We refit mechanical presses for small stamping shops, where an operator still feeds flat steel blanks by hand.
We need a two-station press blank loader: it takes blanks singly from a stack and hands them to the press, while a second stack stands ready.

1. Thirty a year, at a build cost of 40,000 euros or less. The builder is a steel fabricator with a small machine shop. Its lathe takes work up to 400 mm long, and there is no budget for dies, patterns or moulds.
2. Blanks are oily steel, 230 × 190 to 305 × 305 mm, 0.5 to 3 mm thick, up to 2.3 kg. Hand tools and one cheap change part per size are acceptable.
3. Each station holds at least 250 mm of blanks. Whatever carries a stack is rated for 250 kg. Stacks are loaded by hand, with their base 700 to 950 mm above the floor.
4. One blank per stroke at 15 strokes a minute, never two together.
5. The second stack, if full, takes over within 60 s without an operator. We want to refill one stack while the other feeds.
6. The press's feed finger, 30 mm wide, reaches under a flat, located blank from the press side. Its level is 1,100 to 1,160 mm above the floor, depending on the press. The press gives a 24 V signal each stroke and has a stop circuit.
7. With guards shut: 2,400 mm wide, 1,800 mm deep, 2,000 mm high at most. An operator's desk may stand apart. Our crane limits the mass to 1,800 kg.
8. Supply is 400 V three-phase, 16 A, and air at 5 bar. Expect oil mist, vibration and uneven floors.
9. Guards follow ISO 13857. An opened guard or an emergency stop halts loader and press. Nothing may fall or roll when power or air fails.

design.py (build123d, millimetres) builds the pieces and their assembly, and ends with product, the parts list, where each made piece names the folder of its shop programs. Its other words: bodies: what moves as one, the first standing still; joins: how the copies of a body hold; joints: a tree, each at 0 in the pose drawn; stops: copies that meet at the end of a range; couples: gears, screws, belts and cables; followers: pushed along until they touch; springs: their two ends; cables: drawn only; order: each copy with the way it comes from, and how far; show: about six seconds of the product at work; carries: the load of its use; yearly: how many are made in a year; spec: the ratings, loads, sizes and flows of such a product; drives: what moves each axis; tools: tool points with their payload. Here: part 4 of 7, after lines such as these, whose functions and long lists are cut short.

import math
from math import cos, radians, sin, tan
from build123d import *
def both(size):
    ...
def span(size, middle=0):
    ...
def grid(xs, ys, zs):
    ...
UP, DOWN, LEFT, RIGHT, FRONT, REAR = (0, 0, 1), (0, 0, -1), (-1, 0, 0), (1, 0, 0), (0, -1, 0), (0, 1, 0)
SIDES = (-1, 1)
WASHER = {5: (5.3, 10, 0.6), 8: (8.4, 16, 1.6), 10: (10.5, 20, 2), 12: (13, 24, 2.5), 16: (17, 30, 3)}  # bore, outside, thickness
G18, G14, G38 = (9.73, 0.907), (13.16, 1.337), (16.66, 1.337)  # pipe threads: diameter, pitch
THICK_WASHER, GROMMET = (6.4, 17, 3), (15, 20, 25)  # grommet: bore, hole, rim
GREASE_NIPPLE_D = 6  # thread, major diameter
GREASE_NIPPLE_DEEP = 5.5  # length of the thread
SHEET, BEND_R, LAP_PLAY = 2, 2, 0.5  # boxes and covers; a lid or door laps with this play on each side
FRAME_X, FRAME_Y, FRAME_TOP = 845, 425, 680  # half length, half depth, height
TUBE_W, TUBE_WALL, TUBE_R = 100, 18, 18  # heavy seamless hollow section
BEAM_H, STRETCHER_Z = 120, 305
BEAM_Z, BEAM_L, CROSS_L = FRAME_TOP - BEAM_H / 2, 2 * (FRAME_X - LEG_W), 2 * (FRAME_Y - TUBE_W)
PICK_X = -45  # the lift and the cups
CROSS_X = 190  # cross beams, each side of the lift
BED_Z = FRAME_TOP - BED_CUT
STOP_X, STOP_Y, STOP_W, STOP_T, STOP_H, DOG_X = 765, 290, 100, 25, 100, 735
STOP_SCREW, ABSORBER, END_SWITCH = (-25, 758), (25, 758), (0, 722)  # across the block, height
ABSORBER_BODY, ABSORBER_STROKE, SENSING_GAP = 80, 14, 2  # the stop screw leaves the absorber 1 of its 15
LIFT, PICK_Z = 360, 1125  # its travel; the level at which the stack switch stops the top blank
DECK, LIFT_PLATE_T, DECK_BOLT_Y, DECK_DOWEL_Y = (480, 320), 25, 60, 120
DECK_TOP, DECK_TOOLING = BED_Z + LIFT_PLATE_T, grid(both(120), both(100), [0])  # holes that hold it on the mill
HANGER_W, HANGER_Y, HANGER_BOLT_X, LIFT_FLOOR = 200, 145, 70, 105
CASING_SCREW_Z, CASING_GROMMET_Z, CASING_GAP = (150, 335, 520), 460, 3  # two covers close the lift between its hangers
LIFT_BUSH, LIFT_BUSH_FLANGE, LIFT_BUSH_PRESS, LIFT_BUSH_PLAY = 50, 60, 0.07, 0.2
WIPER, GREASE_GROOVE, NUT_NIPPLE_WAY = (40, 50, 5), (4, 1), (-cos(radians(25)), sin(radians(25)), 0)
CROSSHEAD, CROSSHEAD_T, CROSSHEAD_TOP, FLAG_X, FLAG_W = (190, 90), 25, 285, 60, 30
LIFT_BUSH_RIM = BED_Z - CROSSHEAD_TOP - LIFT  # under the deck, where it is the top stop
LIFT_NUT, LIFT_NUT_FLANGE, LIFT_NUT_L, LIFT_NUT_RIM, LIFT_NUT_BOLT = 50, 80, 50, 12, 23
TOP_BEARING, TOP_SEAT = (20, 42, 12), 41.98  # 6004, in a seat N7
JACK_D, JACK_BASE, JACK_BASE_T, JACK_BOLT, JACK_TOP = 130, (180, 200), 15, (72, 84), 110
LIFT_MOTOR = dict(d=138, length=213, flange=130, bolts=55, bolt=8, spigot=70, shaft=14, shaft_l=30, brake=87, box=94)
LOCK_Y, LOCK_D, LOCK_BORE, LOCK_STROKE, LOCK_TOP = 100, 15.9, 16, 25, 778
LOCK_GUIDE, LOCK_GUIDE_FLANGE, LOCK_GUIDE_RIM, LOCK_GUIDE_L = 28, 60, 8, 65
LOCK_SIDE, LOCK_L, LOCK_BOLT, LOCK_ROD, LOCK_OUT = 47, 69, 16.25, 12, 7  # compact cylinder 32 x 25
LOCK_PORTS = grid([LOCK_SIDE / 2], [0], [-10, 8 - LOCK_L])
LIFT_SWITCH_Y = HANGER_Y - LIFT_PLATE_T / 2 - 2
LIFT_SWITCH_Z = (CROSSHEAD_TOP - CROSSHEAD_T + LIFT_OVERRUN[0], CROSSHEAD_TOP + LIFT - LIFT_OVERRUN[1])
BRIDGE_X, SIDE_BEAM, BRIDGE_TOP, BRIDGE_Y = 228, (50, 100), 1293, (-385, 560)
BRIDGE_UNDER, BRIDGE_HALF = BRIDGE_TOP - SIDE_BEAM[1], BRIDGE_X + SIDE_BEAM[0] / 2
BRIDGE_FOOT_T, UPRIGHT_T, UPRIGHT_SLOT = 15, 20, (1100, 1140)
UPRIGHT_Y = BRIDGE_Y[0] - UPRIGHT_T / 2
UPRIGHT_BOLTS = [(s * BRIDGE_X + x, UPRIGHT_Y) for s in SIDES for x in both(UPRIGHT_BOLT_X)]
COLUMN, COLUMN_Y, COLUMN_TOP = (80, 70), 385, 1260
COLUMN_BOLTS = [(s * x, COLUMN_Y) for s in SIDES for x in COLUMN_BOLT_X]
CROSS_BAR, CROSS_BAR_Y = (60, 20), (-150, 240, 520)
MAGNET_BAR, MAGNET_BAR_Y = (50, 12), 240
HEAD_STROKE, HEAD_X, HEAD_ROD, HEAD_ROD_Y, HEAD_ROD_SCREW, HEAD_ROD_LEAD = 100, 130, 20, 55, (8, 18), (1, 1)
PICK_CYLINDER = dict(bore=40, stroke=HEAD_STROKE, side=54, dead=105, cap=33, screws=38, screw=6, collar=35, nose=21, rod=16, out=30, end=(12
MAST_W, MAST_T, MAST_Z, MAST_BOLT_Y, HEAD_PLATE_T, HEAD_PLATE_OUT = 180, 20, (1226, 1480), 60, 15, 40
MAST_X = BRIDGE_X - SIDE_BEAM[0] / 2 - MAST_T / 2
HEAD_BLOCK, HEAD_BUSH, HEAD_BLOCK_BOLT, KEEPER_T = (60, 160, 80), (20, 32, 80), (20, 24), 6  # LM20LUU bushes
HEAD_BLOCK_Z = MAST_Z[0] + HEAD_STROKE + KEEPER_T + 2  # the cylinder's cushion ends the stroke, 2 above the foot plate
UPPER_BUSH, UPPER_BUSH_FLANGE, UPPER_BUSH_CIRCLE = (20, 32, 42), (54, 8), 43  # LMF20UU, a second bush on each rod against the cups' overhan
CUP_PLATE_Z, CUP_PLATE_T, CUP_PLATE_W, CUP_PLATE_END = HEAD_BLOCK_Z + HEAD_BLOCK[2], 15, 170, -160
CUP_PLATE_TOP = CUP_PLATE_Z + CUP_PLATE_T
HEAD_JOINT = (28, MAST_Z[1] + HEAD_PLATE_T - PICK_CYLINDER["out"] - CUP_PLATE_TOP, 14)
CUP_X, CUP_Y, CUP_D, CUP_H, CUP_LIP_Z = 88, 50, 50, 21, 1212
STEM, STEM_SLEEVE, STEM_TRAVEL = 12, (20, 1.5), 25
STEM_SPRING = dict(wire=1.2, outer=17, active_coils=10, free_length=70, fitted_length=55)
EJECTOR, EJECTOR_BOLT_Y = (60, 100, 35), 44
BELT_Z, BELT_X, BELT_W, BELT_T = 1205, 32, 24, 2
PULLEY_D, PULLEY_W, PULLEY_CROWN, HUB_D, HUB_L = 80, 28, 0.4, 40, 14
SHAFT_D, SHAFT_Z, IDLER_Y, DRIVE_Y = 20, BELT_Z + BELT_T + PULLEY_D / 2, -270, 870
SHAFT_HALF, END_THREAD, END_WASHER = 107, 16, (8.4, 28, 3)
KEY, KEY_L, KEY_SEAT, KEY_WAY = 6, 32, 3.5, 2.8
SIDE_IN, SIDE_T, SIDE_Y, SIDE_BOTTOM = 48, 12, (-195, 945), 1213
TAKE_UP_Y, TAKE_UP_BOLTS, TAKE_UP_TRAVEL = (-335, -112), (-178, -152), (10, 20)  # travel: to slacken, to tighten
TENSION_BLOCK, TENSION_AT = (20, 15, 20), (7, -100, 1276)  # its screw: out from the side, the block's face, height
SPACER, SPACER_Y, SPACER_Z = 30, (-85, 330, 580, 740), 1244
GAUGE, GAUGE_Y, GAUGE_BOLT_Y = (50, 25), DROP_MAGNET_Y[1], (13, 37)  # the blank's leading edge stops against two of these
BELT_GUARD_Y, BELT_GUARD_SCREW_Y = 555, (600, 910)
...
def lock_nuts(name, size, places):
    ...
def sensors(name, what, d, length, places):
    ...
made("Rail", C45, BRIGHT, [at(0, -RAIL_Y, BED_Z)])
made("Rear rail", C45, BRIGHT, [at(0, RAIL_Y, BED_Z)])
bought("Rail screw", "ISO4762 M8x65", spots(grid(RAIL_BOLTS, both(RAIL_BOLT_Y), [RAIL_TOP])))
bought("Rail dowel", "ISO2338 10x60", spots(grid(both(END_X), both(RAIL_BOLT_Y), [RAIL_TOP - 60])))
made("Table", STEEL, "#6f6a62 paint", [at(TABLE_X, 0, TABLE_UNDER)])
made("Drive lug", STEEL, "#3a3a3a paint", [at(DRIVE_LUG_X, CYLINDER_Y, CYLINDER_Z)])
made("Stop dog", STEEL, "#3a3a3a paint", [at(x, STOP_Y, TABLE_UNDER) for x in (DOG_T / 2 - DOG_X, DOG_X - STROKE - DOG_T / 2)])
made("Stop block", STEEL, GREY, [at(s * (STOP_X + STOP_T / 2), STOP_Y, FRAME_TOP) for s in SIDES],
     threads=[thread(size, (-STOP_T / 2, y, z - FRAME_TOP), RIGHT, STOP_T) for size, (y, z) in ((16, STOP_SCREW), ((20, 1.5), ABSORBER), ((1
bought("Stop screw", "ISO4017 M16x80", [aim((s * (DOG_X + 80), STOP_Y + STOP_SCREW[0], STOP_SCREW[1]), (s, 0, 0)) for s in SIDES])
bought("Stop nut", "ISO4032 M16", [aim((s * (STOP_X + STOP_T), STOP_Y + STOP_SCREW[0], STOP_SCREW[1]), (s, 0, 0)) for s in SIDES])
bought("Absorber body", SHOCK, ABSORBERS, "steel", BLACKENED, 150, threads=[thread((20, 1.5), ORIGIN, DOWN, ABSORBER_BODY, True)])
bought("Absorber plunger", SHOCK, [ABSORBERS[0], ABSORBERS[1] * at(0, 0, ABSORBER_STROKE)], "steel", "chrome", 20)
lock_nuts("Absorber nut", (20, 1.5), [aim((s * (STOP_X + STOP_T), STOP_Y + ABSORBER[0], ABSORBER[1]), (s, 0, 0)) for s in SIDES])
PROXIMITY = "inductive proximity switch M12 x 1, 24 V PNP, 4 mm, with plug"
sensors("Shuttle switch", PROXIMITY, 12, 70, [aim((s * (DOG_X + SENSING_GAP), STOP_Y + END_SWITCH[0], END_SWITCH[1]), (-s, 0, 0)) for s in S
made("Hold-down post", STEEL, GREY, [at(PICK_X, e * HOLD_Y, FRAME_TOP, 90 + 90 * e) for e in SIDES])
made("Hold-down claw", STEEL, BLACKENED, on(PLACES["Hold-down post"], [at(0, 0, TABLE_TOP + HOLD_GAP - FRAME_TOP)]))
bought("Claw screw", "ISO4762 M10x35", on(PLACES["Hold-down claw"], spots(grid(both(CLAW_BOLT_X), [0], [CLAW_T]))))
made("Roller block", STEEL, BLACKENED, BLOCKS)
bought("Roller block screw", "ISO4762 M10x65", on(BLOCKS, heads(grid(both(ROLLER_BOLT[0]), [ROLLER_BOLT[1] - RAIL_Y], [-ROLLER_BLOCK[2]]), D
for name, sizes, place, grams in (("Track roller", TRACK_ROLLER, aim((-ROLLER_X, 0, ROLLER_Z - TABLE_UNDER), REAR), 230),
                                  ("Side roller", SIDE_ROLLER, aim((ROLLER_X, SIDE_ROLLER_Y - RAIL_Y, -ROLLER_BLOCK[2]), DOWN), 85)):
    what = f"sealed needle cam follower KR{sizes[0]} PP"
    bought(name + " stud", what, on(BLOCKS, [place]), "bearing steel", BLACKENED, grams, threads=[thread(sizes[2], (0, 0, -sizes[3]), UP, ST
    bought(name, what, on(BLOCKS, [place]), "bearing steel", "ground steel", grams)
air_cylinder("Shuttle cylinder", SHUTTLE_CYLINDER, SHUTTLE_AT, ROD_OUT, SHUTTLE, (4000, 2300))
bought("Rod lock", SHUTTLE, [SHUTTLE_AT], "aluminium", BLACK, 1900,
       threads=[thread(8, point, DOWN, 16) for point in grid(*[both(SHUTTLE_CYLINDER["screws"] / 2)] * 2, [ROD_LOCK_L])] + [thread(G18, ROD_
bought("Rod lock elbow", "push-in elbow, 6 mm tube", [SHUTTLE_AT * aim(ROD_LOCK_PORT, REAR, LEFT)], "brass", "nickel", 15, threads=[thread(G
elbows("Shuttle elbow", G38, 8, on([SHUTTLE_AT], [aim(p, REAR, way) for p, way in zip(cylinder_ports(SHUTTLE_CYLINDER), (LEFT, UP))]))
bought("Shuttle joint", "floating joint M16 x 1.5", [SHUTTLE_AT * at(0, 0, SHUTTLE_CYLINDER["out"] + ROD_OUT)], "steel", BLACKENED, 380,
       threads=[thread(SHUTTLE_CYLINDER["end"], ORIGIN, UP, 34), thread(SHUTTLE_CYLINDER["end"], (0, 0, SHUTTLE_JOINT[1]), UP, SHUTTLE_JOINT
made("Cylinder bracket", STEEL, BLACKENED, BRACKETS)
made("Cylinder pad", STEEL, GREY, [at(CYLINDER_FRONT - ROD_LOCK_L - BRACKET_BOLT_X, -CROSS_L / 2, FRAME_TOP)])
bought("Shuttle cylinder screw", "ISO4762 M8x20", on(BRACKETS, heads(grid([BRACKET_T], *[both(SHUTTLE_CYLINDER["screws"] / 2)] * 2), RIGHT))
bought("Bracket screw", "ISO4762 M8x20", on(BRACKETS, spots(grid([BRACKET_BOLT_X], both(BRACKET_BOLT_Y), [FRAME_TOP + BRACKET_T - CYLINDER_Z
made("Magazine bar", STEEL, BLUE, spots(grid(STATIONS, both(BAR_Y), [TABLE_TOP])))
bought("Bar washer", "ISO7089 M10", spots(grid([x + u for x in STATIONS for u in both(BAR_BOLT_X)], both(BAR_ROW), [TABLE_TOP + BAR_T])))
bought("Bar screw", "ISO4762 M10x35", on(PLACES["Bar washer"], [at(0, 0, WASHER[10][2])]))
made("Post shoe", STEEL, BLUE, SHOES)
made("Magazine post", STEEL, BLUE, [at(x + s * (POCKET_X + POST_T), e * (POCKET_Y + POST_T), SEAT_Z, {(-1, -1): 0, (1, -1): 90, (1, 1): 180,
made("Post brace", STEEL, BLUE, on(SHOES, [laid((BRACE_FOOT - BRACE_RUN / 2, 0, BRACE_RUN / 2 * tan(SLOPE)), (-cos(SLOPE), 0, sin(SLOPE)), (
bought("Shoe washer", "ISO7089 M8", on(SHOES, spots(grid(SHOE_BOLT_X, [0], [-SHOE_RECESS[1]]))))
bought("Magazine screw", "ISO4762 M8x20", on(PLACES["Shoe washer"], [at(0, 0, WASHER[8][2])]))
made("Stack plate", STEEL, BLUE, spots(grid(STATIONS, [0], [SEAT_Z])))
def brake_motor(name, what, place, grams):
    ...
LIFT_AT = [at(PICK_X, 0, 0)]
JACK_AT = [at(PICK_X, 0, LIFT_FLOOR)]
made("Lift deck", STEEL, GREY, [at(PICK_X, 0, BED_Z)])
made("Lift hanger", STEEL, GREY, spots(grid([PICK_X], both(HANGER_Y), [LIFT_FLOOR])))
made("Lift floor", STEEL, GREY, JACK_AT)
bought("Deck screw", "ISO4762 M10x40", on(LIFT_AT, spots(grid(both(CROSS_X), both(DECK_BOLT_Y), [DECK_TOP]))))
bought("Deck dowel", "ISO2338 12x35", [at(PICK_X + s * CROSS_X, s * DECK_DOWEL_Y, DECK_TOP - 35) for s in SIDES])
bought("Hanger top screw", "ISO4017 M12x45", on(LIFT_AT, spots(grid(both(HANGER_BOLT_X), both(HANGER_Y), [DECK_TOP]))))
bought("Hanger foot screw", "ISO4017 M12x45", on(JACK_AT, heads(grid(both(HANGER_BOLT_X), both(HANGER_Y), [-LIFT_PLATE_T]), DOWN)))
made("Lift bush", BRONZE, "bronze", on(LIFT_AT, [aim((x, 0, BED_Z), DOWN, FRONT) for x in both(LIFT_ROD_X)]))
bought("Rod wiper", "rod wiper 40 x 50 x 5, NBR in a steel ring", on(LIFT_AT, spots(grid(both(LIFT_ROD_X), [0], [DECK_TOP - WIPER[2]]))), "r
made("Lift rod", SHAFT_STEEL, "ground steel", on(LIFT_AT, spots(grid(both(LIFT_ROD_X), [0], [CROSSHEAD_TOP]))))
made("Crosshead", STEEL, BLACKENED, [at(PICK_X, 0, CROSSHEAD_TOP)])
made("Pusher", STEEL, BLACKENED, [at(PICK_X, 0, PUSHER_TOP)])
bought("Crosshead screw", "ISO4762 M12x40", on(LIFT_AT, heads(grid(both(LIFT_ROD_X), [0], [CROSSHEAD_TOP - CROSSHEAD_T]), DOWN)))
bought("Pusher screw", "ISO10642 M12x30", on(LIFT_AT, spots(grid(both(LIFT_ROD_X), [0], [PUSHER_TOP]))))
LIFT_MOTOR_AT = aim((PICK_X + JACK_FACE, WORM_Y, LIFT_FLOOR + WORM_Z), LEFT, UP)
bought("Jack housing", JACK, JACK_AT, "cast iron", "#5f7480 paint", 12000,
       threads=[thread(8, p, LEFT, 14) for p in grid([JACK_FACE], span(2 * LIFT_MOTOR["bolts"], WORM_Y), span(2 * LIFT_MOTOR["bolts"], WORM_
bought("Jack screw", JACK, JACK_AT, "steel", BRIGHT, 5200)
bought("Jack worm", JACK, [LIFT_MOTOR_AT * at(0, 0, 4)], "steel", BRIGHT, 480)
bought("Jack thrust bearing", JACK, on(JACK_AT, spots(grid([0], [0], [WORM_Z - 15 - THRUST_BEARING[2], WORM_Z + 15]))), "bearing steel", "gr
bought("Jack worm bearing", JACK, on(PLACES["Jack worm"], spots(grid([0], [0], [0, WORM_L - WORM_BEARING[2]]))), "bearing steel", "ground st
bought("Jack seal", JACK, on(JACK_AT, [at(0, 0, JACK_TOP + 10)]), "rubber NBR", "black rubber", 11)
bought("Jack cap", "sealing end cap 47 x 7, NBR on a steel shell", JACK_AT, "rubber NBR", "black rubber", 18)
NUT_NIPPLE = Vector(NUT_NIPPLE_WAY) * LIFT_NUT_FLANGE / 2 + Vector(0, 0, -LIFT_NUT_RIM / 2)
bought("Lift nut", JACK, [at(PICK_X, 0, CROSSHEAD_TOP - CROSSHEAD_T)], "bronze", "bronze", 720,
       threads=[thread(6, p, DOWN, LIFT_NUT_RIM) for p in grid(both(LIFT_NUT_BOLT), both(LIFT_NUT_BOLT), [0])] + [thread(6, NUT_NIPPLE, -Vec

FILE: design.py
bought("Grease nipple", "grease nipple M6, DIN 71412 A, straight", on(PLACES["Lift bush"], [aim((LIFT_BUSH_FLANGE / 2, 0, LIFT_BUSH_RIM / 2), RIGHT)]) + on(PLACES["Lift nut"], [aim(NUT_NIPPLE, NUT_NIPPLE_WAY)]),
       ZINC, ZINC, 3.1, threads=[thread(GREASE_NIPPLE_D, (0, 0, -GREASE_NIPPLE_DEEP), UP, GREASE_NIPPLE_DEEP, True)])
bought("Lift nut screw", "ISO4762 M6x35", on(LIFT_AT, spots(grid(both(LIFT_NUT_BOLT), both(LIFT_NUT_BOLT), [CROSSHEAD_TOP]))))
bought("Jack bolt", "ISO4762 M12x35", on(JACK_AT, spots(grid(both(JACK_BOLT[0]), both(JACK_BOLT[1]), [JACK_BASE_T]))))
bought("Top bearing inner ring", "BEARING 6004", [at(PICK_X, 0, DECK_TOP - TOP_BEARING[2])])
bought("Top bearing outer ring", "BEARING 6004", PLACES["Top bearing inner ring"])
brake_motor("Lift motor", "three-phase brake motor, frame 71, 0.37 kW, 1370 rpm, 400 V, spring brake 4 N m, with the jack's square flange", LIFT_MOTOR_AT, 8500)
bought("Lift motor screw", "ISO4762 M8x20", on([LIFT_MOTOR_AT], heads(grid(both(LIFT_MOTOR["bolts"]), both(LIFT_MOTOR["bolts"]), [-10]), DOWN)))
sensors("Lift switch", PROXIMITY, 12, 50, heads(grid([PICK_X + FLAG_X], [-LIFT_SWITCH_Y], LIFT_SWITCH_Z), REAR))
lock_nuts("Switch nut", (12, 1), [aim((s * (STOP_X + STOP_T), STOP_Y + END_SWITCH[0], END_SWITCH[1]), (s, 0, 0)) for s in SIDES]
          + heads(grid([PICK_X + FLAG_X], [-HANGER_Y - LIFT_PLATE_T / 2], LIFT_SWITCH_Z), FRONT))
made("Lift cover", SHEET_STEEL, GREY, [at(PICK_X - (HANGER_W + SHEET) / 2, 0, 0)])
made("Motor side cover", SHEET_STEEL, GREY, [at(PICK_X + (HANGER_W + SHEET) / 2, 0, 0)])
bought("Lift cover screw", "ISO7380 M6x12", [aim((PICK_X + s * (HANGER_W / 2 + SHEET), y, z), (s, 0, 0)) for s in SIDES for y in both(HANGER_Y) for z in CASING_SCREW_Z])
bought("Grommet", "rubber grommet for a hole of 20 in 2 mm sheet, bore 15", [aim((PICK_X + s * (HANGER_W / 2 + SHEET), LOCK_Y, CASING_GROMMET_Z), (s, 0, 0)) for s in SIDES], "rubber NBR", "black rubber", 2)
LOCK_AT = [at(PICK_X, LOCK_Y, BED_Z)]
LOCK = "compact air cylinder 32 x 25 with two reed switches, inside thread M8"
bought("Lock cylinder", LOCK, LOCK_AT, "aluminium", "aluminium", 294,
       threads=[thread(6, p, DOWN, 14) for p in grid(both(LOCK_BOLT), both(LOCK_BOLT), [0])] + [thread(G18, p, LEFT, 7.5) for p in LOCK_PORTS])
bought("Lock cylinder rod", LOCK, LOCK_AT, "stainless steel", "stainless steel", 52, threads=[thread(8, (0, 0, LOCK_OUT), DOWN, 14)])
elbows("Lock elbow", G18, 6, on(LOCK_AT, [aim(p, RIGHT, way) for p, way in zip(LOCK_PORTS, ((0, -0.6, -0.8), DOWN))]))
made("Lock pin", C45, BRIGHT, on(LOCK_AT, [at(0, 0, LOCK_OUT)]))
made("Lock guide", BRONZE, "bronze", on(LOCK_AT, [at(0, 0, LIFT_PLATE_T)]))
bought("Lock screw", "ISO4762 M6x45", on(LOCK_AT, spots(grid(both(LOCK_BOLT), both(LOCK_BOLT), [LIFT_PLATE_T + LOCK_GUIDE_RIM]))))


BRIDGE_FEET = FRAME_TOP + BRIDGE_FOOT_T
made("Upright", STEEL, GREY, spots(grid(both(BRIDGE_X), [UPRIGHT_Y], [BRIDGE_FEET])))
made("Upright foot", STEEL, GREY, spots(grid(both(BRIDGE_X), [UPRIGHT_Y], [FRAME_TOP])))
made("Column", STEEL, GREY, spots(grid(both(BRIDGE_HALF + COLUMN[0] / 2), [COLUMN_Y], [BRIDGE_FEET])))
made("Column foot", STEEL, GREY, [at(0, COLUMN_Y, FRAME_TOP, 90 - 90 * s) for s in SIDES])
made("Side beam", STEEL, GREY, [at(s * BRIDGE_X, sum(BRIDGE_Y) / 2, BRIDGE_TOP - SIDE_BEAM[1] / 2, 90) for s in SIDES])
made("Cross bar", STEEL, GREY, spots(grid([0], CROSS_BAR_Y, [BRIDGE_TOP])))
made("Magnet bar", STEEL, GREY, spots(grid([0], both(MAGNET_BAR_Y), [BRIDGE_UNDER])))
made("Mast", STEEL, GREY, [at(MAST_X, 0, MAST_Z[0])])
bought("Bridge bolt", "ISO4017 M12x35", [at(x, y, BRIDGE_FEET) for x, y in UPRIGHT_BOLTS + COLUMN_BOLTS], finish=BLACKENED)
HEAD_AT = [at(HEAD_X, 0, 0)]
HEAD_TOP = MAST_Z[1] + HEAD_PLATE_T
HEAD_PLATE_BOLTS = [(x, y) for x, v in ((MAST_X, MAST_BOLT_Y), (HEAD_X, HEAD_ROD_Y)) for y in both(v)]
made("Head foot plate", STEEL, GREY, [at(HEAD_X, 0, MAST_Z[0] - HEAD_PLATE_T)])
made("Head top plate", STEEL, GREY, [at(HEAD_X, 0, MAST_Z[1])])
made("Head rod", SHAFT_STEEL, "ground steel", spots(grid([HEAD_X], both(HEAD_ROD_Y), [MAST_Z[0]])))
bought("Head foot screw", "ISO4762 M8x25", [aim((x, y, MAST_Z[0] - HEAD_PLATE_T), DOWN) for x, y in HEAD_PLATE_BOLTS])
bought("Head top screw", "ISO4762 M8x25", [at(x, y, HEAD_TOP) for x, y in HEAD_PLATE_BOLTS])
made("Head block", ALUMINIUM, "anodised aluminium", [at(HEAD_X, 0, HEAD_BLOCK_Z)])
made("Bush keeper", STEEL, BLACKENED, [at(HEAD_X, 0, HEAD_BLOCK_Z)])
bought("Head bush", "linear ball bush 20 x 32 x 80, long, 1400 N", spots(grid([HEAD_X], both(HEAD_ROD_Y), [HEAD_BLOCK_Z])), "bearing steel", "ground steel", 195)
made("Cup plate", ALUMINIUM, "anodised aluminium", [at(HEAD_X, 0, CUP_PLATE_Z)])
bought("Upper head bush", "linear ball bush 20 x 32 x 42, flanged, 882 N", spots(grid([HEAD_X], both(HEAD_ROD_Y), [CUP_PLATE_TOP])), "bearing steel", "ground steel", 180)
bought("Upper bush screw", "ISO4762 M5x20", on(PLACES["Upper head bush"], [at(x, y, UPPER_BUSH_FLANGE[1]) for x, y, _ in UPPER_BUSH_BOLTS]))
bought("Keeper screw", "ISO10642 M6x20", on(HEAD_AT, heads(grid(both(HEAD_BLOCK_BOLT[0]), both(HEAD_BLOCK_BOLT[1]), [HEAD_BLOCK_Z - KEEPER_T]), DOWN)))
bought("Head block screw", "ISO4762 M6x30", on(HEAD_AT, spots(grid(both(HEAD_BLOCK_BOLT[0]), both(HEAD_BLOCK_BOLT[1]), [CUP_PLATE_TOP]))))
PICK_AT = aim((HEAD_X, 0, HEAD_TOP), DOWN, LEFT)
PICK_SCREWS = grid(*[both(PICK_CYLINDER["screws"] / 2)] * 2, [0])
PICK_TOP = HEAD_TOP + PICK_CYLINDER["dead"] + HEAD_STROKE
PICK = "ISO 15552 air cylinder 40 x 100, cushioned, with two reed switches, 754 N at 6 bar"
air_cylinder("Pick cylinder", PICK_CYLINDER, PICK_AT, 0, PICK, (755, 365))
bought("Reed switch", PICK, [at(HEAD_X, PICK_CYLINDER["side"] / 2 - 1.5, z, 90) for z in (HEAD_TOP + 62, PICK_TOP - 68)], "plastic", BLACK, 1)
elbows("Pick elbow", G14, 8, on([PICK_AT], [aim(p, REAR, LEFT) for p in cylinder_ports(PICK_CYLINDER)]))
bought("Pick cylinder screw", "ISO4762 M6x25", on([at(HEAD_X, 0, MAST_Z[1])], heads(PICK_SCREWS, DOWN)))
bought("Head joint", "floating joint M12 x 1.25", [PICK_AT * at(0, 0, PICK_CYLINDER["out"])], "steel", BLACKENED, 150,
       threads=[thread(PICK_CYLINDER["end"], ORIGIN, UP, 26), thread(PICK_CYLINDER["end"], (0, 0, HEAD_JOINT[1]), UP, HEAD_JOINT[2], True)])
made("Head cover", SHEET_STEEL, YELLOW, [at(HEAD_X, 0, PICK_TOP)])
made("Head cover lid", SHEET_STEEL, YELLOW, [at(HEAD_X, 0, PICK_TOP)])
bought("Head cover screw", "ISO7380 M6x12", on([at(HEAD_X, 0, PICK_TOP + SHEET)], spots(PICK_SCREWS)))
STEMS = spots(grid(span(2 * CUP_X, PICK_X), both(CUP_Y), [CUP_PLATE_TOP]))
CUPS = on(STEMS, [at(0, 0, CUP_LIP_Z + CUP_H - CUP_PLATE_TOP)])
PLUNGER = "spring plunger for suction cups, M20 x 1.5, 25 mm travel, G1/8"
bought("Stem sleeve", PLUNGER, STEMS, "brass", "nickel", 65, threads=[thread(STEM_SLEEVE, ORIGIN, DOWN, 2 * CUP_PLATE_T, True)])
bought("Cup stem", PLUNGER, STEMS, "stainless steel", "stainless steel", 170, threads=[thread(G18, (0, 0, CUP_LIP_Z + CUP_H - CUP_PLATE_TOP), UP, 8), thread(G18, (0, 0, 22), DOWN, 8)])
bought("Stem spring", PLUNGER, on(STEMS, [at(0, 0, -2 * CUP_PLATE_T - STEM_SPRING["fitted_length"])]), "spring steel", BRIGHT, 5)
CUP = "oil-resistant rubber sucker for sheet, 50 mm, on a G1/8 nipple, 66 N"
bought("Cup fitting", CUP, CUPS, "brass", "nickel", 12, threads=[thread(G18, ORIGIN, UP, 7.5, True)])
bought("Suction cup", CUP, CUPS, "nitrile rubber", "black rubber", 8)
bought("Stem connector", "straight push-in connector, G1/8 to 6 mm tube", on(STEMS, [at(0, 0, 22)]), "brass", "nickel", 10, threads=[thread(G18, ORIGIN, DOWN, 7, True)])
bought("Ejector", "four-way vacuum ejector with check valves, a blow-off port to the cups and a vacuum switch, 24 V", [at(PICK_X, 0, CUP_PLATE_TOP)], "aluminium", BLACK, 380)
bought("Ejector screw", "ISO4762 M5x20", spots(grid([PICK_X], both(EJECTOR_BOLT_Y), [CUP_PLATE_TOP + 8])))
AXLES = [aim((PICK_X, y, SHAFT_Z), RIGHT, UP) for y in (IDLER_Y, DRIVE_Y)]  # z along the shaft, x toward the keys
made("Conveyor side", STEEL, GREY, spots(grid(span(2 * SIDE_IN + SIDE_T, PICK_X), [0], [SHAFT_Z])))
made("Belt guard", SHEET_STEEL, YELLOW, [at(PICK_X, 0, BRIDGE_TOP)])
made("Idler guard", SHEET_STEEL, GREY, [at(PICK_X, 0, TAKE_UP_TOP, 180)])
bought("Belt guard screw", "ISO7380 M5x10", spots(grid(span(2 * SIDE_IN + SIDE_T, PICK_X), BELT_GUARD_SCREW_Y, [BRIDGE_TOP + SHEET])
                                                  + grid(span(2 * SIDE_IN + 3 * SIDE_T, PICK_X), IDLER_GUARD_SCREW_Y, [TAKE_UP_TOP + SHEET])))
made("Take-up plate", STEEL, GREY, spots(grid(span(2 * SIDE_IN + 3 * SIDE_T, PICK_X), [IDLER_Y], [SHAFT_Z])))
bought("Take-up washer", "ISO7089 M8", [aim((PICK_X + s * (SIDE_IN + 2 * SIDE_T), y, SHAFT_Z), (s, 0, 0)) for s in SIDES for y in TAKE_UP_BOLTS])
bought("Take-up screw", "ISO4762 M8x25", on(PLACES["Take-up washer"], [at(0, 0, WASHER[8][2])]))
made("Tension block", STEEL, GREY, [at(PICK_X + s * (SIDE_IN + SIDE_T), TENSION_AT[1] + TENSION_BLOCK[1] / 2, TENSION_AT[2], 90 - 90 * s) for s in SIDES])
TENSION_XS = span(2 * (SIDE_IN + SIDE_T + TENSION_AT[0]), PICK_X)
bought("Tension screw", "ISO4017 M6x55", heads(grid(TENSION_XS, [TAKE_UP_Y[1] + 55], [TENSION_AT[2]]), REAR))
bought("Tension nut", "ISO4032 M6", heads(grid(TENSION_XS, [TENSION_AT[1] + TENSION_BLOCK[1]], [TENSION_AT[2]]), REAR))
made("Conveyor spacer", STEEL, BLACKENED, spots(grid([PICK_X], SPACER_Y, [SPACER_Z])))
bought("Spacer screw", "ISO4762 M8x25", [aim((PICK_X + s * (SIDE_IN + SIDE_T), y, SPACER_Z), (s, 0, 0)) for s in SIDES for y in SPACER_Y])
MAGNET_LANES = spots(grid(span(2 * BELT_X, PICK_X), [0], [SPACER_Z - SPACER / 2]))
bought("Magnet rail", "ferrite magnet rail in a stainless case, 26 x 21 x 680, 25 N per 100 mm of blank through the belt", MAGNET_LANES, "stainless steel", "stainless steel", 2050,
       threads=[thread(5, p, DOWN, 12) for p in MAGNET_RAIL_TAPS])
bought("Drop magnet", "permanent magnet rail with a release coil, 26 x 21 x 330, 25 N per 100 mm of blank, lets go on 24 V 12 W", MAGNET_LANES, "stainless steel", "stainless steel", 1200,
       threads=[thread(5, p, DOWN, 12) for p in DROP_MAGNET_TAPS])
made("Gauge", C45, BRIGHT, spots(grid(span(2 * SIDE_IN + SIDE_T, PICK_X), [GAUGE_Y], [SIDE_BOTTOM])))
bought("Gauge screw", "ISO4762 M6x35", on(PLACES["Gauge"], heads(grid([0], GAUGE_BOLT_Y, [-GAUGE[1]]), DOWN)))
sensors("Exit switch", "inductive proximity switch M12 x 1, immune to magnetic fields, 24 V PNP, 4 mm, with plug", 12, 60, [aim((PICK_X, SPACER_Y[-1], BELT_Z + SENSING_GAP), DOWN)])
lock_nuts("Exit switch nut", (12, 1), [aim((PICK_X, SPACER_Y[-1], SPACER_Z - SPACER / 2), DOWN)])
made("Nest plate", STEEL, BLACKENED, [at(0, 0, NEST_TOP)])
made("Nest post", STEEL, BLACKENED, spots(grid(both(BRIDGE_X), NEST_POST_Y, [NEST_TOP])))
bought("Nest screw", "ISO4762 M12x65", on(PLACES["Nest post"], [aim((0, 0, -NEST_T), DOWN)]))
made("Nest guide", STEEL, BLACKENED, [at(PICK_X + s * GUIDE_X, GUIDE_Y, NEST_TOP, 90 - 90 * s) for s in SIDES])
bought("Guide washer", "ISO7089 M10", on(PLACES["Nest guide"], heads(grid([GUIDE_BOLT[0]], both(GUIDE_BOLT[1]), [-NEST_T]), DOWN)))
bought("Guide screw", "ISO4762 M10x35", on(PLACES["Guide washer"], [at(0, 0, WASHER[10][2])]))
bought("Magnet rail screw", "ISO4762 M5x40", on(PLACES["Conveyor spacer"], spots(grid(both(BELT_X), both(10), [SPACER / 2]))))
bought("Conveyor screw", "ISO4762 M8x30", on(PLACES["Cross bar"], spots(grid(span(2 * SIDE_IN + SIDE_T, PICK_X), both(15), [CROSS_BAR[1]]))))
made("Idler shaft", C45, BRIGHT, AXLES[:1])
made("Drive shaft", C45, BRIGHT, AXLES[1:])
made("Pulley", ALUMINIUM, "aluminium", on(AXLES, [aim((0, 0, s * BELT_X), (0, 0, -s), RIGHT) for s in SIDES]))
bought("Pulley set screw", "ISO4026 M6x8", on(PLACES["Pulley"], [aim((SHAFT_D / 2 - KEY_SEAT + KEY + 8, 0, (PULLEY_W + HUB_L) / 2), RIGHT)]))
KEY_SEATS = [aim((SHAFT_D / 2 - KEY_SEAT, 0, z), RIGHT, UP) for z in (*PULLEY_KEYS, -GEARBOX_X)]
bought("Key", "parallel key DIN 6885 A 6 x 6 x 32", on(AXLES[:1], KEY_SEATS[:2]) + on(AXLES[1:], KEY_SEATS), C45, BRIGHT, 9)
bought("Belt", "flat belt 24 x 2 x 2518, one of a matched pair, oil-resistant, with a pinned lace so that it is changed in place", spots(grid(span(2 * BELT_X, PICK_X), [(IDLER_Y + DRIVE_Y) / 2], [SHAFT_Z])), "rubber NBR", "black rubber", 150)
UNITS = [aim((PICK_X + s * (SIDE_IN + plates * SIDE_T), y, SHAFT_Z), (s, 0, 0), REAR) for y, plates in ((IDLER_Y, 2), (DRIVE_Y, 1)) for s in SIDES]
UNIT = "oval flanged bearing unit UCFL204, shaft 20, bolts 90 apart, locked by grub screws"
bought("Bearing housing", UNIT, UNITS, "cast iron", "green paint", 390)
bought("Bearing insert", UNIT, UNITS, "bearing steel", "ground steel", 72, threads=[thread(6, Vector(0, 0, GRUB_Z) + Vector(way) * SHAFT_D / 2, way, 4.1) for way in GRUB_WAYS])
bought("Bearing grub screw", "ISO4026 M6x5", on(UNITS, [aim(Vector(0, 0, GRUB_Z) + Vector(way) * (SHAFT_D / 2 + GRUB_L), way) for way in GRUB_WAYS]))
bought("Bearing washer", "ISO7089 M10", on(UNITS, spots(grid(both(UNIT_BOLT), [0], [UNIT_T]))))
bought("Bearing screw", "ISO4762 M10x25", on(PLACES["Bearing washer"], [at(0, 0, WASHER[10][2])]))
made("Gear post", STEEL, BLACKENED, heads(grid([PICK_X - SIDE_IN - SIDE_T], GEAR_POST_Y, [SHAFT_Z + GEAR_POST_Z]), LEFT))
made("Gear plate", STEEL, GREY, [at(PICK_X - GEAR_PLATE_X, DRIVE_Y, SHAFT_Z)])
bought("Gear post screw", "ISO4762 M8x65", heads(grid([PICK_X - SIDE_IN], GEAR_POST_Y, [SHAFT_Z + GEAR_POST_Z]), RIGHT))
bought("Gearbox screw", "ISO4762 M6x20", on(PLACES["Gear plate"], heads(grid([0], both(GEAR_BOLT), both(GEAR_BOLT - 5)), RIGHT)))
GEARMOTOR = "hollow-shaft worm gearbox 10:1 with three-phase brake motor, frame 63, 0.18 kW, 1350 rpm, 400 V"
OUTFEED_MOTOR_AT = aim((PICK_X - GEARBOX_X, DRIVE_Y - GEAR_FACE, SHAFT_Z + GEAR_CENTRES), REAR, LEFT)
bought("Gearbox", GEARMOTOR, [at(PICK_X - GEARBOX_X, DRIVE_Y, SHAFT_Z)], "aluminium", "#5f7480 paint", 900,
       threads=[thread(6, p, LEFT, 12) for p in grid([GEAR_SEAT], both(GEAR_BOLT), both(GEAR_BOLT - 5))])
bought("Gearbox wheel", GEARMOTOR, [AXLES[1] * at(0, 0, -GEARBOX_X)], "bronze", "bronze", 280)
bought("Gearbox worm", GEARMOTOR, [OUTFEED_MOTOR_AT * at(0, 0, 4)], "steel", BRIGHT, 130)
bought("Shaft end washer", "shaft end washer 8.4 x 28 x 3", [aim((PICK_X - DRIVE_END, DRIVE_Y, SHAFT_Z), LEFT)], "steel", ZINC, 13)
bought("Shaft end screw", "ISO4762 M8x16", on(PLACES["Shaft end washer"], [at(0, 0, END_WASHER[2])]))
brake_motor("Outfeed motor", GEARMOTOR, OUTFEED_MOTOR_AT, 5600)
HOLDERS = [at(PICK_X, e * SEPARATOR_Y, BRIDGE_UNDER - MAGNET_BAR[1], 90 - 90 * e) for e in SIDES]
made("Separator holder", STEEL, ZINC, HOLDERS)
bought("Holder washer", "ISO7089 M8", on(HOLDERS, heads(grid(both(HOLDER_BOLT_X), [MAGNET_BAR_Y - SEPARATOR_Y], [-HOLDER_T]), DOWN)))
bought("Holder screw", "ISO4762 M8x16", on(PLACES["Holder washer"], [at(0, 0, WASHER[8][2])]))
FAN_SLIDE = "guided air cylinder 25 x 30 with reed switch and twin push-in fittings, 294 N at 6 bar"
bought("Separator slide", FAN_SLIDE, on(HOLDERS, [at(0, FAN_Y, -HOLDER_T)]), "aluminium", "anodised aluminium", 750, threads=[thread(6, p, DOWN, 12) for p in FAN_BOLTS])
bought("Separator slide rod", FAN_SLIDE, PLACES["Separator slide"], "steel", "chrome", 780)
bought("Slide screw", "ISO10642 M6x16", on(PLACES["Separator slide"], [at(x, y, HOLDER_T) for x, y, _ in FAN_BOLTS]))

bought("Separator magnet", "sheet separator magnet, ferrite in a stainless case, 70 x 40 x 120", on(HOLDERS, [at(0, 0, -HOLDER_T - FAN_GAP)]), "stainless steel", "stainless steel", 1700,
       threads=[thread(6, (x, SEPARATOR[1], z), FRONT, 12) for x, _, z in SEPARATOR_BOLTS])
bought("Separator screw", "ISO4762 M6x20", on(PLACES["Separator magnet"], [aim((x, SEPARATOR[1] + FAN_PLATE_T, z), REAR) for x, _, z in SEPARATOR_BOLTS]))
bought("Air jet", "flat air jet nozzle with push-in fitting", on(HOLDERS, [at(-JET_X, 15, -HOLDER_T)]), "aluminium", "aluminium", 60, threads=[thread(5, ORIGIN, DOWN, 14)])
bought("Stack switch", "photoelectric switch, 24 V PNP, 50 mm, with plug", on(HOLDERS[:1], [at(JET_X, 15, -HOLDER_T)]), "plastic", BLACK, 40, threads=[thread(5, ORIGIN, DOWN, 14)])
bought("Jet screw", "ISO4762 M5x16", on(PLACES["Air jet"] + PLACES["Stack switch"], [at(0, 0, HOLDER_T)]))
# Each looks across the way in at pick level and stops an overfilled magazine; the controller passes over the short pulses of the posts
bought("Magazine switch", "photoelectric switch, 24 V PNP, 1 m, with plug", [aim((s * BRIDGE_X, BRIDGE_Y[0], PICK_Z), FRONT, LEFT) for s in SIDES], "plastic", BLACK, 60,
       threads=[thread(12, ORIGIN, DOWN, 14)])
bought("Switch washer", "ISO7089 M12", on(PLACES["Magazine switch"], [at(0, 0, UPRIGHT_T)]), finish=BLACKENED)
bought("Switch screw", "ISO4762 M12x35", on(PLACES["Switch washer"], [at(0, 0, WASHER[12][2])]), finish=BLACKENED)
sensors("Sheet sensor", "eddy-current double-blank sensor M18 x 1, sender or receiver, for steel to 3.5 mm, 24 V, with plug", 18, 100,
        [aim((DOUBLE_X, MAGNET_BAR_Y, BELT_Z + 25), DOWN), at(DOUBLE_X, MAGNET_BAR_Y, BRIDGE_UNDER)])
lock_nuts("Sheet sensor nut", (18, 1), [at(DOUBLE_X, MAGNET_BAR_Y, BRIDGE_TOP + CROSS_BAR[1]), aim((DOUBLE_X, MAGNET_BAR_Y, BRIDGE_UNDER - MAGNET_BAR[1]), DOWN)])
HUBS = [at(-BRIDGE_X, HUB_Y, BRIDGE_TOP, 90), aim((PICK_X - CROSS_X - TUBE_W / 2, 0, BEAM_Z), LEFT, FRONT)]
bought("Sensor hub", "sensor distribution block, twelve M12 sockets, 24 V 4 A", HUBS, "plastic", "#d8b020 plastic", 260)
bought("Double-blank unit", "evaluation unit for an eddy-current double-blank pair, steel 0.2 to 3.5 mm, 24 V 0.1 A, PNP output, teach input, IP65",
       [at(BRIDGE_X, HUB_Y, BRIDGE_TOP, 90)], "aluminium", "anodised aluminium", 450)
bought("Hub screw", "ISO4762 M5x30", on(HUBS + PLACES["Double-blank unit"], spots(grid(both(HUB_BOLT), [0], [HUB[2]]))))


QUARTERS = [(s, e) for s in SIDES for e in SIDES]  # left front, left rear, right front, right rear
RAIL_Z = FRAME_TOP + GUARD_RAIL[1] / 2
made("Guard rail", STEEL, YELLOW, [laid((s * (BAY_X + FENCE_L / 2), e * GUARD_MID_Y, RAIL_Z), (s, 0, 0), (0, e, 0)) for s, e in QUARTERS])
made("Guard end rail", STEEL, YELLOW, [laid((s * (GUARD_X - GUARD_RAIL[0] / 2), 0, RAIL_Z), REAR, (s, 0, 0)) for s in SIDES])
made("Beacon post", STEEL, YELLOW, [at(-POST_X, -GUARD_MID_Y, FRAME_TOP)])
made("Latch post", STEEL, YELLOW, [at(POST_X, -GUARD_MID_Y, FRAME_TOP)])
made("Guard post", STEEL, YELLOW, [at(-POST_X, GUARD_MID_Y, FRAME_TOP)])
made("Orange guard post", STEEL, ORANGE, [at(POST_X, GUARD_MID_Y, FRAME_TOP)], "guard_post")
TABS = [at(s * TAB_X, e * FRAME_Y, FRAME_TOP, 90 + 90 * e) for s, e in QUARTERS]
made("Guard shim", STEEL, ZINC, TABS)
made("Guard tab", STEEL, GREY, on(TABS, [at(0, -TAB_SHIM, 0)]))
bought("Guard washer", "ISO7089 M8", on(PLACES["Guard tab"], heads(grid(both(TAB_BOLT_X), [-TAB[1]], [z - FRAME_TOP for z in TAB_BOLT_Z]), FRONT)), finish=BLACKENED)
bought("Guard bolt", "ISO4017 M8x30", on(PLACES["Guard washer"], [at(0, 0, WASHER[8][2])]), finish=BLACKENED)
made("Guard cleat", STEEL, YELLOW, [at(s * CLEAT_X, e * GUARD_MID_Y, FRAME_TOP) for s, e in QUARTERS])
CAPS = [at(s * POST_X, e * GUARD_Y, POST_H, 90 + 90 * e) for s, e in QUARTERS]
made("Post cap", STEEL, YELLOW, CAPS)
made("Upper foot", STEEL, YELLOW, on(CAPS, [at(0, 0, POST_CAP_T)]))
HEAVY_WASHER = "heavy washer M6, DIN 7349, 6.4 x 17 x 3"
bought("Upper guard washer", HEAVY_WASHER, [at(s * (POST_X - POST_CAP_BOLT[0]), e * (GUARD_Y - POST_CAP_BOLT[1]), UPPER_Z) for s, e in QUARTERS], "steel", ZINC, 4.6)
bought("Upper guard screw", "ISO4762 M6x16", on(PLACES["Upper guard washer"], [at(0, 0, THICK_WASHER[2])]))
HALF_TUBE, FENCE_Y, FENCE_Z, GATE_MID = GATE_TUBE / 2, GUARD_Y - GATE_TUBE / 2, GUARD_RAIL_TOP + FENCE_H / 2, GATE_Z + GATE_H / 2
FENCE_X = BAY_X + FENCE_L / 2
made("Fence rail", STEEL, ORANGE, [laid((s * FENCE_X, FENCE_Y, FENCE_Z + k * (FENCE_H / 2 - HALF_TUBE)), RIGHT, (0, 0, k)) for s in SIDES for k in SIDES])
made("Fence stile", STEEL, ORANGE, [laid((s * (FENCE_X + k * (FENCE_L / 2 - HALF_TUBE)), FENCE_Y, FENCE_Z), UP, (s * k, 0, 0)) for s in SIDES for k in SIDES])


def screen(name, w, h, places):
    bought(name, f"fine welded wire screen, openings up to 8 x 8, sheared to {w:.0f} x {h:.0f}", places, STEEL, "#2e2a25 clear", round(w * h / 300))
    PANELS[name] = (w, h)


PANELS = {}
screen("Fence mesh", FENCE_H - 2 * GATE_TUBE, FENCE_L - 2 * GATE_TUBE, [aim((s * FENCE_X, FENCE_Y, FENCE_Z), REAR, UP) for s in SIDES])
# The gates are laid out shut, and swung about their pins
SWINGS = {s: at(s * HINGE_AT[0], HINGE_AT[1], 0, s * angle) * at(-s * HINGE_AT[0], -HINGE_AT[1], 0) for s, angle in zip(SIDES, GATE_OPEN)}
END_LEAF_X, END_LEAF_Y, FRONT_LEAF_X, FRONT_LEAF_Y = GUARD_X - HALF_TUBE, (GATE_REAR - GUARD_Y) / 2, GATE_FREE_X + GATE_FRONT_L / 2, HALF_TUBE - GUARD_Y
ROOF_Z = GATE_Z + GATE_H - ROOF_TUBE / 2


def gates(places):
    return [SWINGS[s] * place for s in SIDES for place in places(s)]


made("Gate end rail", STEEL, ORANGE, gates(lambda s: [laid((s * END_LEAF_X, END_LEAF_Y, GATE_MID + k * (GATE_H / 2 - HALF_TUBE)), REAR, (0, 0, k)) for k in SIDES]))
made("Gate hinge stile", STEEL, ORANGE, gates(lambda s: [laid((s * END_LEAF_X, GATE_REAR - HALF_TUBE, GATE_MID), UP, REAR)]), "fence_stile")
made("Gate corner stile", STEEL, YELLOW, gates(lambda s: [laid((s * END_LEAF_X, FRONT_LEAF_Y, GATE_MID), UP, FRONT)]), "fence_stile")
made("Gate front rail", STEEL, YELLOW, gates(lambda s: [laid((s * FRONT_LEAF_X, FRONT_LEAF_Y, GATE_MID + k * (GATE_H / 2 - HALF_TUBE)), (-s, 0, 0), (0, 0, k)) for k in SIDES]))
FREE_STILES = gates(lambda s: [laid((s * (GATE_FREE_X + HALF_TUBE), FRONT_LEAF_Y, GATE_MID), (0, 0, s), (-s, 0, 0))])
made("Gate stile", STEEL, YELLOW, FREE_STILES)
made("Roof rear bar", STEEL, YELLOW, gates(lambda s: [laid((s * FRONT_LEAF_X, GATE_REAR - ROOF_TUBE / 2, ROOF_Z), (-s, 0, 0), REAR)]))
made("Roof side bar", STEEL, YELLOW, gates(lambda s: [laid((s * (GATE_FREE_X + ROOF_TUBE / 2), END_LEAF_Y + HALF_TUBE, ROOF_Z), REAR, (-s, 0, 0))]))
made("Roof gusset", STEEL, YELLOW, gates(lambda s: [laid((s * (GUARD_X - GATE_TUBE), GATE_REAR - ROOF_TUBE / 2, ROOF_Z - ROOF_TUBE / 2), (-s, 0, 0), DOWN),
                                                    laid((s * (GATE_FREE_X + ROOF_TUBE / 2), GATE_TUBE - GUARD_Y, ROOF_Z - ROOF_TUBE / 2), REAR, DOWN)]))
screen("Gate end mesh", GATE_END_L - 2 * GATE_TUBE, GATE_H - 2 * GATE_TUBE, gates(lambda s: [aim((s * END_LEAF_X, END_LEAF_Y, GATE_MID), RIGHT, REAR)]))

screen("Gate front mesh", GATE_FRONT_L - GATE_TUBE, GATE_H - 2 * GATE_TUBE, gates(lambda s: [aim((s * (FRONT_LEAF_X + HALF_TUBE), FRONT_LEAF_Y, GATE_MID), FRONT, RIGHT)]))
screen("Roof mesh", GATE_END_L - GATE_TUBE - ROOF_TUBE, GATE_FRONT_L - ROOF_TUBE,
       gates(lambda s: [at(s * (FRONT_LEAF_X + ROOF_TUBE / 2), END_LEAF_Y + (GATE_TUBE - ROOF_TUBE) / 2, ROOF_Z + 5, 90)]))
for s, hand in zip(SIDES, ("Left", "Right")):
    knuckles = [at(s * HINGE_AT[0], HINGE_AT[1], z, 90 - 90 * s) for z in HINGE_Z]
    bought(f"{hand} hinge pin", f"weld-on lift-off hinge 16 x 100, {hand.lower()} hand", knuckles, STEEL, "#6a4a30 paint", 110)
    bought(f"{hand} hinge socket", f"weld-on lift-off hinge 16 x 100, {hand.lower()} hand", on([SWINGS[s]], knuckles), STEEL, "#6a4a30 paint", 80)
made("Gate stop", STEEL, YELLOW, [at(s * BAY_X, GATE_TUBE - GUARD_Y + GATE_STOP[1] / 2, GATE_STOP_Z, 90 - 90 * s) for s in SIDES])
made("Open stop", STEEL, ORANGE, [laid((s * HINGE_AT[0], HINGE_AT[1], GATE_MID), (s, 0, 0), REAR) for s in SIDES])
LATCHES = spots(grid(both(POST_X), [-GUARD_Y], [LATCH_Z]))
GUARD_LOCK = "magnetic guard-locking safety switch, 24 V, two channels, holds 300 N"
bought("Guard switch", GUARD_LOCK, LATCHES, "plastic", "#3b3340 plastic", 280)
made("Switch cover", SHEET_STEEL, YELLOW, LATCHES)
bought("Guard switch screw", "ISO7380 M5x50", on(LATCHES, heads(grid([0], [-LATCH[1] - SHEET], both(LATCH_BOLT)), FRONT)), finish=YELLOW)
bought("Switch key", "coded armature for the guard switch, with 3 mm of float", on(FREE_STILES, [at(0, 0, HALF_TUBE)]), "steel in plastic", YELLOW, 150)
bought("Switch key screw", "ISO7380 M4x16", on(PLACES["Switch key"], spots(grid(both(LATCH_BOLT), [0], [10]))), finish=YELLOW)
UPPER_MID, TOP_RAIL_Z, LOW_RAIL_Z = (UPPER_TOP + UPPER_Z) / 2, UPPER_TOP - UPPER_TUBE / 2, UPPER_Z + UPPER_TUBE / 2
made("Upper post", STEEL, YELLOW, [laid((s * UPPER_X, e * UPPER_Y, UPPER_MID), UP, (0, e, 0)) for s, e in QUARTERS[:3]])
made("Orange upper post", STEEL, ORANGE, [laid((UPPER_X, UPPER_Y, UPPER_MID), UP, REAR)], "upper_post")
made("Upper side rail", STEEL, YELLOW, [laid((s * UPPER_X, 0, TOP_RAIL_Z), REAR, UP) for s in SIDES])
made("Upper cross rail", STEEL, YELLOW, [at(0, -UPPER_Y, LOW_RAIL_Z), at(0, UPPER_Y, TOP_RAIL_Z)])
made("Orange cross rail", STEEL, ORANGE, [at(0, -UPPER_Y, TOP_RAIL_Z)], "upper_cross_rail")
made("Upper low rail", STEEL, "#4a4038 paint", [at(s * UPPER_X, 0, LOW_RAIL_Z, 90) for s in SIDES])
made("Upper stile", STEEL, YELLOW, [laid((STILE_X, -UPPER_Y, UPPER_MID), UP, REAR)])
BAY_IN, SIDE_IN_Y, STILE_IN = BAY_X - UPPER_TUBE, GUARD_Y - UPPER_TUBE, STILE_X - UPPER_TUBE / 2
screen("Front screen", BAY_IN + STILE_IN, SCREEN_H, [aim(((STILE_IN - BAY_IN) / 2, -UPPER_Y - 8, UPPER_MID), FRONT, RIGHT)])
screen("Front screen strip", BAY_IN - STILE_IN - UPPER_TUBE, SCREEN_H, [aim(((BAY_IN + STILE_IN + UPPER_TUBE) / 2, -UPPER_Y - 8, UPPER_MID), FRONT, RIGHT)])
screen("Side screen", 2 * SIDE_IN_Y, SCREEN_H, [aim((UPPER_X, 0, UPPER_MID), RIGHT, REAR)])
screen("Side screen strip", SIDE_IN_Y + STILE_Y, SCREEN_H, [aim((-UPPER_X - 10, (STILE_Y - SIDE_IN_Y) / 2, UPPER_MID), RIGHT, REAR)])
HOOD_MID = (-BAY_X - HOOD_OUT / 2, HOOD_Z + HOOD_H / 2)
screen("Hood screen", GUARD_Y - STILE_Y, HOOD_SLOPE, [laid((HOOD_MID[0], (GUARD_Y + STILE_Y) / 2, HOOD_MID[1]), FRONT, (-HOOD_OUT, 0, HOOD_H))])
screen("Hood end screen", HOOD_OUT, HOOD_H, [aim((HOOD_MID[0], y, HOOD_MID[1]), FRONT, RIGHT) for y in (STILE_Y + SCREEN_T, GUARD_Y - 10)])
screen("Top screen", 2 * BAY_IN, 2 * SIDE_IN_Y, [at(0, 0, UPPER_TOP - 5)])
made("Hood lid", SHEET_STEEL, "#77704f paint", [at(-BAY_X, STILE_Y, UPPER_TOP - SHEET)])
made("Front pane", POLYCARBONATE, "clear", [at(0, UPRIGHT_Y - UPRIGHT_T / 2, 0)])
bought("Pane washer", HEAVY_WASHER, on(PLACES["Front pane"], heads(grid(both(BRIDGE_X), [-PANE_T], PANE_SCREW_Z), FRONT)), "steel", ZINC, 4.6)
bought("Pane screw", "ISO4762 M6x20", on(PLACES["Pane washer"], [at(0, 0, THICK_WASHER[2])]), finish=ZINC)
POLE_Y = -GUARD_Y - POLE_PLATE[1] - POLE_D / 2
made("Pole plate", STEEL, YELLOW, [at(POLE_X, -GUARD_Y, POLE_PLATE_Z)])
made("Beacon pole", STEEL, YELLOW, [at(POLE_X, POLE_Y, POLE_Z[0])])
made("Beacon seat", STEEL, YELLOW, [at(POLE_X, POLE_Y, POLE_Z[1])])
bought("Pole screw", "ISO4762 M6x16", on(PLACES["Pole plate"], heads(grid([POLE_BOLT[0]], [-POLE_PLATE[1]], both(POLE_BOLT[1])), FRONT)), finish=YELLOW)
BEACON = "flashing beacon, amber, 24 V 3 W, 110 mm"
bought("Beacon base", BEACON, [at(POLE_X, POLE_Y, POLE_Z[1] + BEACON_SEAT_T)], "plastic", "#4a3a18 plastic", 180, threads=[thread(5, p, UP, 11) for p in grid(both(BEACON_BOLT), [0], [0])])
bought("Beacon lens", BEACON, PLACES["Beacon base"], "PC", "#d29a12 plastic", 110)
bought("Beacon screw", "ISO4762 M5x16", on(PLACES["Beacon seat"], heads(grid(both(BEACON_BOLT), [0], [0]), DOWN)))


CONTROL = at(CONTROL_X, -FRAME_Y - STRAP[1], CONTROL_Z)
CONSOLE = at(*CONSOLE_AT, CONSOLE_Z, CONSOLE_TURN)
DESK = CONSOLE * at(0, DESK_BACK_Y, CONSOLE_H)
TILT = radians(DESK_SLOPE)
CONTROL_TOP = CONTROL * Location((0, CONTROL_TOP_Y, CONTROL_H - (CONTROL_D / 2 - 3) * tan(TILT)), (DESK_SLOPE, 0, 0))
DESK_TOP = DESK * Location((0, -DESK_D / 2, (DESK_FRONT + DESK_BACK) / 2), (DESK_SLOPE, 0, 0))
BOXES = [at(*JUNCTION_AT), at(*SENSOR_BOX_AT, -90)]
made("Box strap", STEEL, GREY, spots(grid(span(2 * STRAP_X, CONTROL_X), [-FRAME_Y], [0])))
bought("Strap bolt", "ISO4017 M8x20", on(PLACES["Box strap"], [aim((0, -STRAP[1], STRETCHER_Z), FRONT)]))
bought("Control box screw", "ISO4762 M8x25", on(PLACES["Box strap"], heads(grid([0], [-STRAP[1] - SHEET], STRAP_BOLT_Z[1:]), FRONT)))
bought("Control foot screw", "ISO4762 M8x12", on(PLACES["Box strap"], [aim((0, -STRAP[1] - SHEET, STRAP_TAP_Z), FRONT)]))
made("Control shell", SHEET_STEEL, BEIGE, [CONTROL])
made("Control floor", SHEET_STEEL, BEIGE, [CONTROL])
made("Control front", SHEET_STEEL, BEIGE, [CONTROL * at(0, -CONTROL_D, 0)])
made("Control door", SHEET_STEEL, BEIGE, [CONTROL])
FOAM = "self-adhesive EPDM foam strip 8 x 3"
bought("Control gasket", FOAM, [CONTROL], "foam", "black rubber", 6)
made("Control panel", SHEET_STEEL, BEIGE, [CONTROL_TOP])
made("Rim bar", STEEL, BEIGE, on([CONTROL_TOP], spots(grid(both(CONTROL_RIM_X), [0], [0]))) + on([DESK_TOP], spots(grid(both(DESK_RIM_X), [0], [0]))))
bought("Panel screw", "ISO7380 M4x10", on(PLACES["Rim bar"], spots(grid([0], both(RIM_SCREW), [SHEET]))))


def side_screws(frame, half, y, zs):
    return [frame * aim((s * half, y, z), (s, 0, 0)) for s in SIDES for z in zs]


bought("Door screw", "ISO7380 M4x8", side_screws(CONTROL, CONTROL_W / 2 + LAP_PLAY + SHEET, DOOR_SCREW_IN - CONTROL_D, CONTROL_SCREW_Z)
       + side_screws(CONSOLE, CONSOLE_W / 2 + LAP_PLAY + SHEET, DOOR_SCREW_IN - CONSOLE_D, CONSOLE_SCREW_Z))
HALVES = on(BOXES, [Location(), Location(ORIGIN, (0, 180, 0))])
made("Box half", SHEET_STEEL, BEIGE, HALVES)
made("Box back", SHEET_STEEL, BEIGE, BOXES)
made("Lid half", SHEET_STEEL, BEIGE, HALVES)
made("Lid face", SHEET_STEEL, BEIGE, on(BOXES, [at(0, BOX_LAP - BOX_D - BOX_LID, 0)]))
made("Box spacer", STEEL, GREY, [BOXES[1] * at(0, 0, BOX_BOLT_Z)])
bought("Box screw", "ISO4762 M6x16", on(BOXES, heads(grid(both(BOX_BOLT_X), [-SHEET], [BOX_BOLT_Z]), FRONT)))
bought("Lid screw", "ISO7380 M4x8", [place for box in BOXES for place in side_screws(box, BOX_W / 2, DOOR_SCREW_IN - BOX_D, both(BOX_SCREW_Z))])
bought("Clinch nut", "CLINCH M4", on(PLACES["Door screw"] + PLACES["Lid screw"], [aim((0, 0, -2 * SHEET - LAP_PLAY), DOWN)]))
AIR = at(AIR_X, -FRAME_Y, 0)
made("Air plate", STEEL, GREY, [AIR])
bought("Air plate bolt", "ISO4017 M8x20", on([AIR], heads(grid(both(AIR_BOLT_X), [-AIR_PLATE[1]], AIR_BOLT_Z), FRONT)))
bought("Valve manifold", "valve terminal, eight 24 V 2 W solenoid valves with soft-start dump valve, pressure switch, one double pilot check plate and one double meter-out flow control plate", [AIR * at(0, -AIR_PLATE[1], VALVES_Z)], "aluminium", "#bfae8c paint", 2000)
bought("Filter regulator", "air filter, regulator and oiler G1/2 with gauge", [AIR * at(0, -AIR_PLATE[1], FILTER_Z)], "aluminium", "#9c9274 paint", 900)
bought("Air unit screw", "ISO4762 M5x10", on(PLACES["Valve manifold"], heads(grid(both(VALVES_BOLT[0]), [-5], VALVES_BOLT[1:]), FRONT)) + on(PLACES["Filter regulator"], heads(grid(both(FILTER_BOLT), [-4], [22]), FRONT)))
made("Console shell", SHEET_STEEL, BEIGE, [CONSOLE])
made("Console floor", STEEL, BEIGE, [CONSOLE])
made("Console front", SHEET_STEEL, BEIGE, [CONSOLE * at(0, -CONSOLE_D, 0)])
made("Console door", SHEET_STEEL, BEIGE, [CONSOLE])
bought("Console gasket", FOAM, [CONSOLE], "foam", "black rubber", 7)
made("Desk tray", SHEET_STEEL, BEIGE, [DESK])
made("Desk cheek", SHEET_STEEL, BEIGE, on([DESK], spots(grid(both((DESK_W + SHEET) / 2), [0], [0]))))
made("Desk panel", SHEET_STEEL, BEIGE, [DESK_TOP])
for name, top, finish in zip(LEGENDS, (CONTROL_TOP, CONTROL_TOP, DESK_TOP), ("#4a4c50 paint", BEIGE, BEIGE)):
    made(name, SHEET_STEEL, finish, [top * at(0, 0, SHEET)])
made("Skid", STEEL, BEIGE, on([CONSOLE], [at(x, -CONSOLE_D / 2, -SKID[1] / 2, 90) for x in both(SKID_X)]))
CASTORS = on(PLACES["Skid"], spots(grid(both(CASTOR_Y), [0], [-SKID[1] / 2])))
bought("Castor fork", "fixed castor 40 x 28 with wheel brake, rubber, 40 kg", CASTORS, "steel", ZINC, 70)
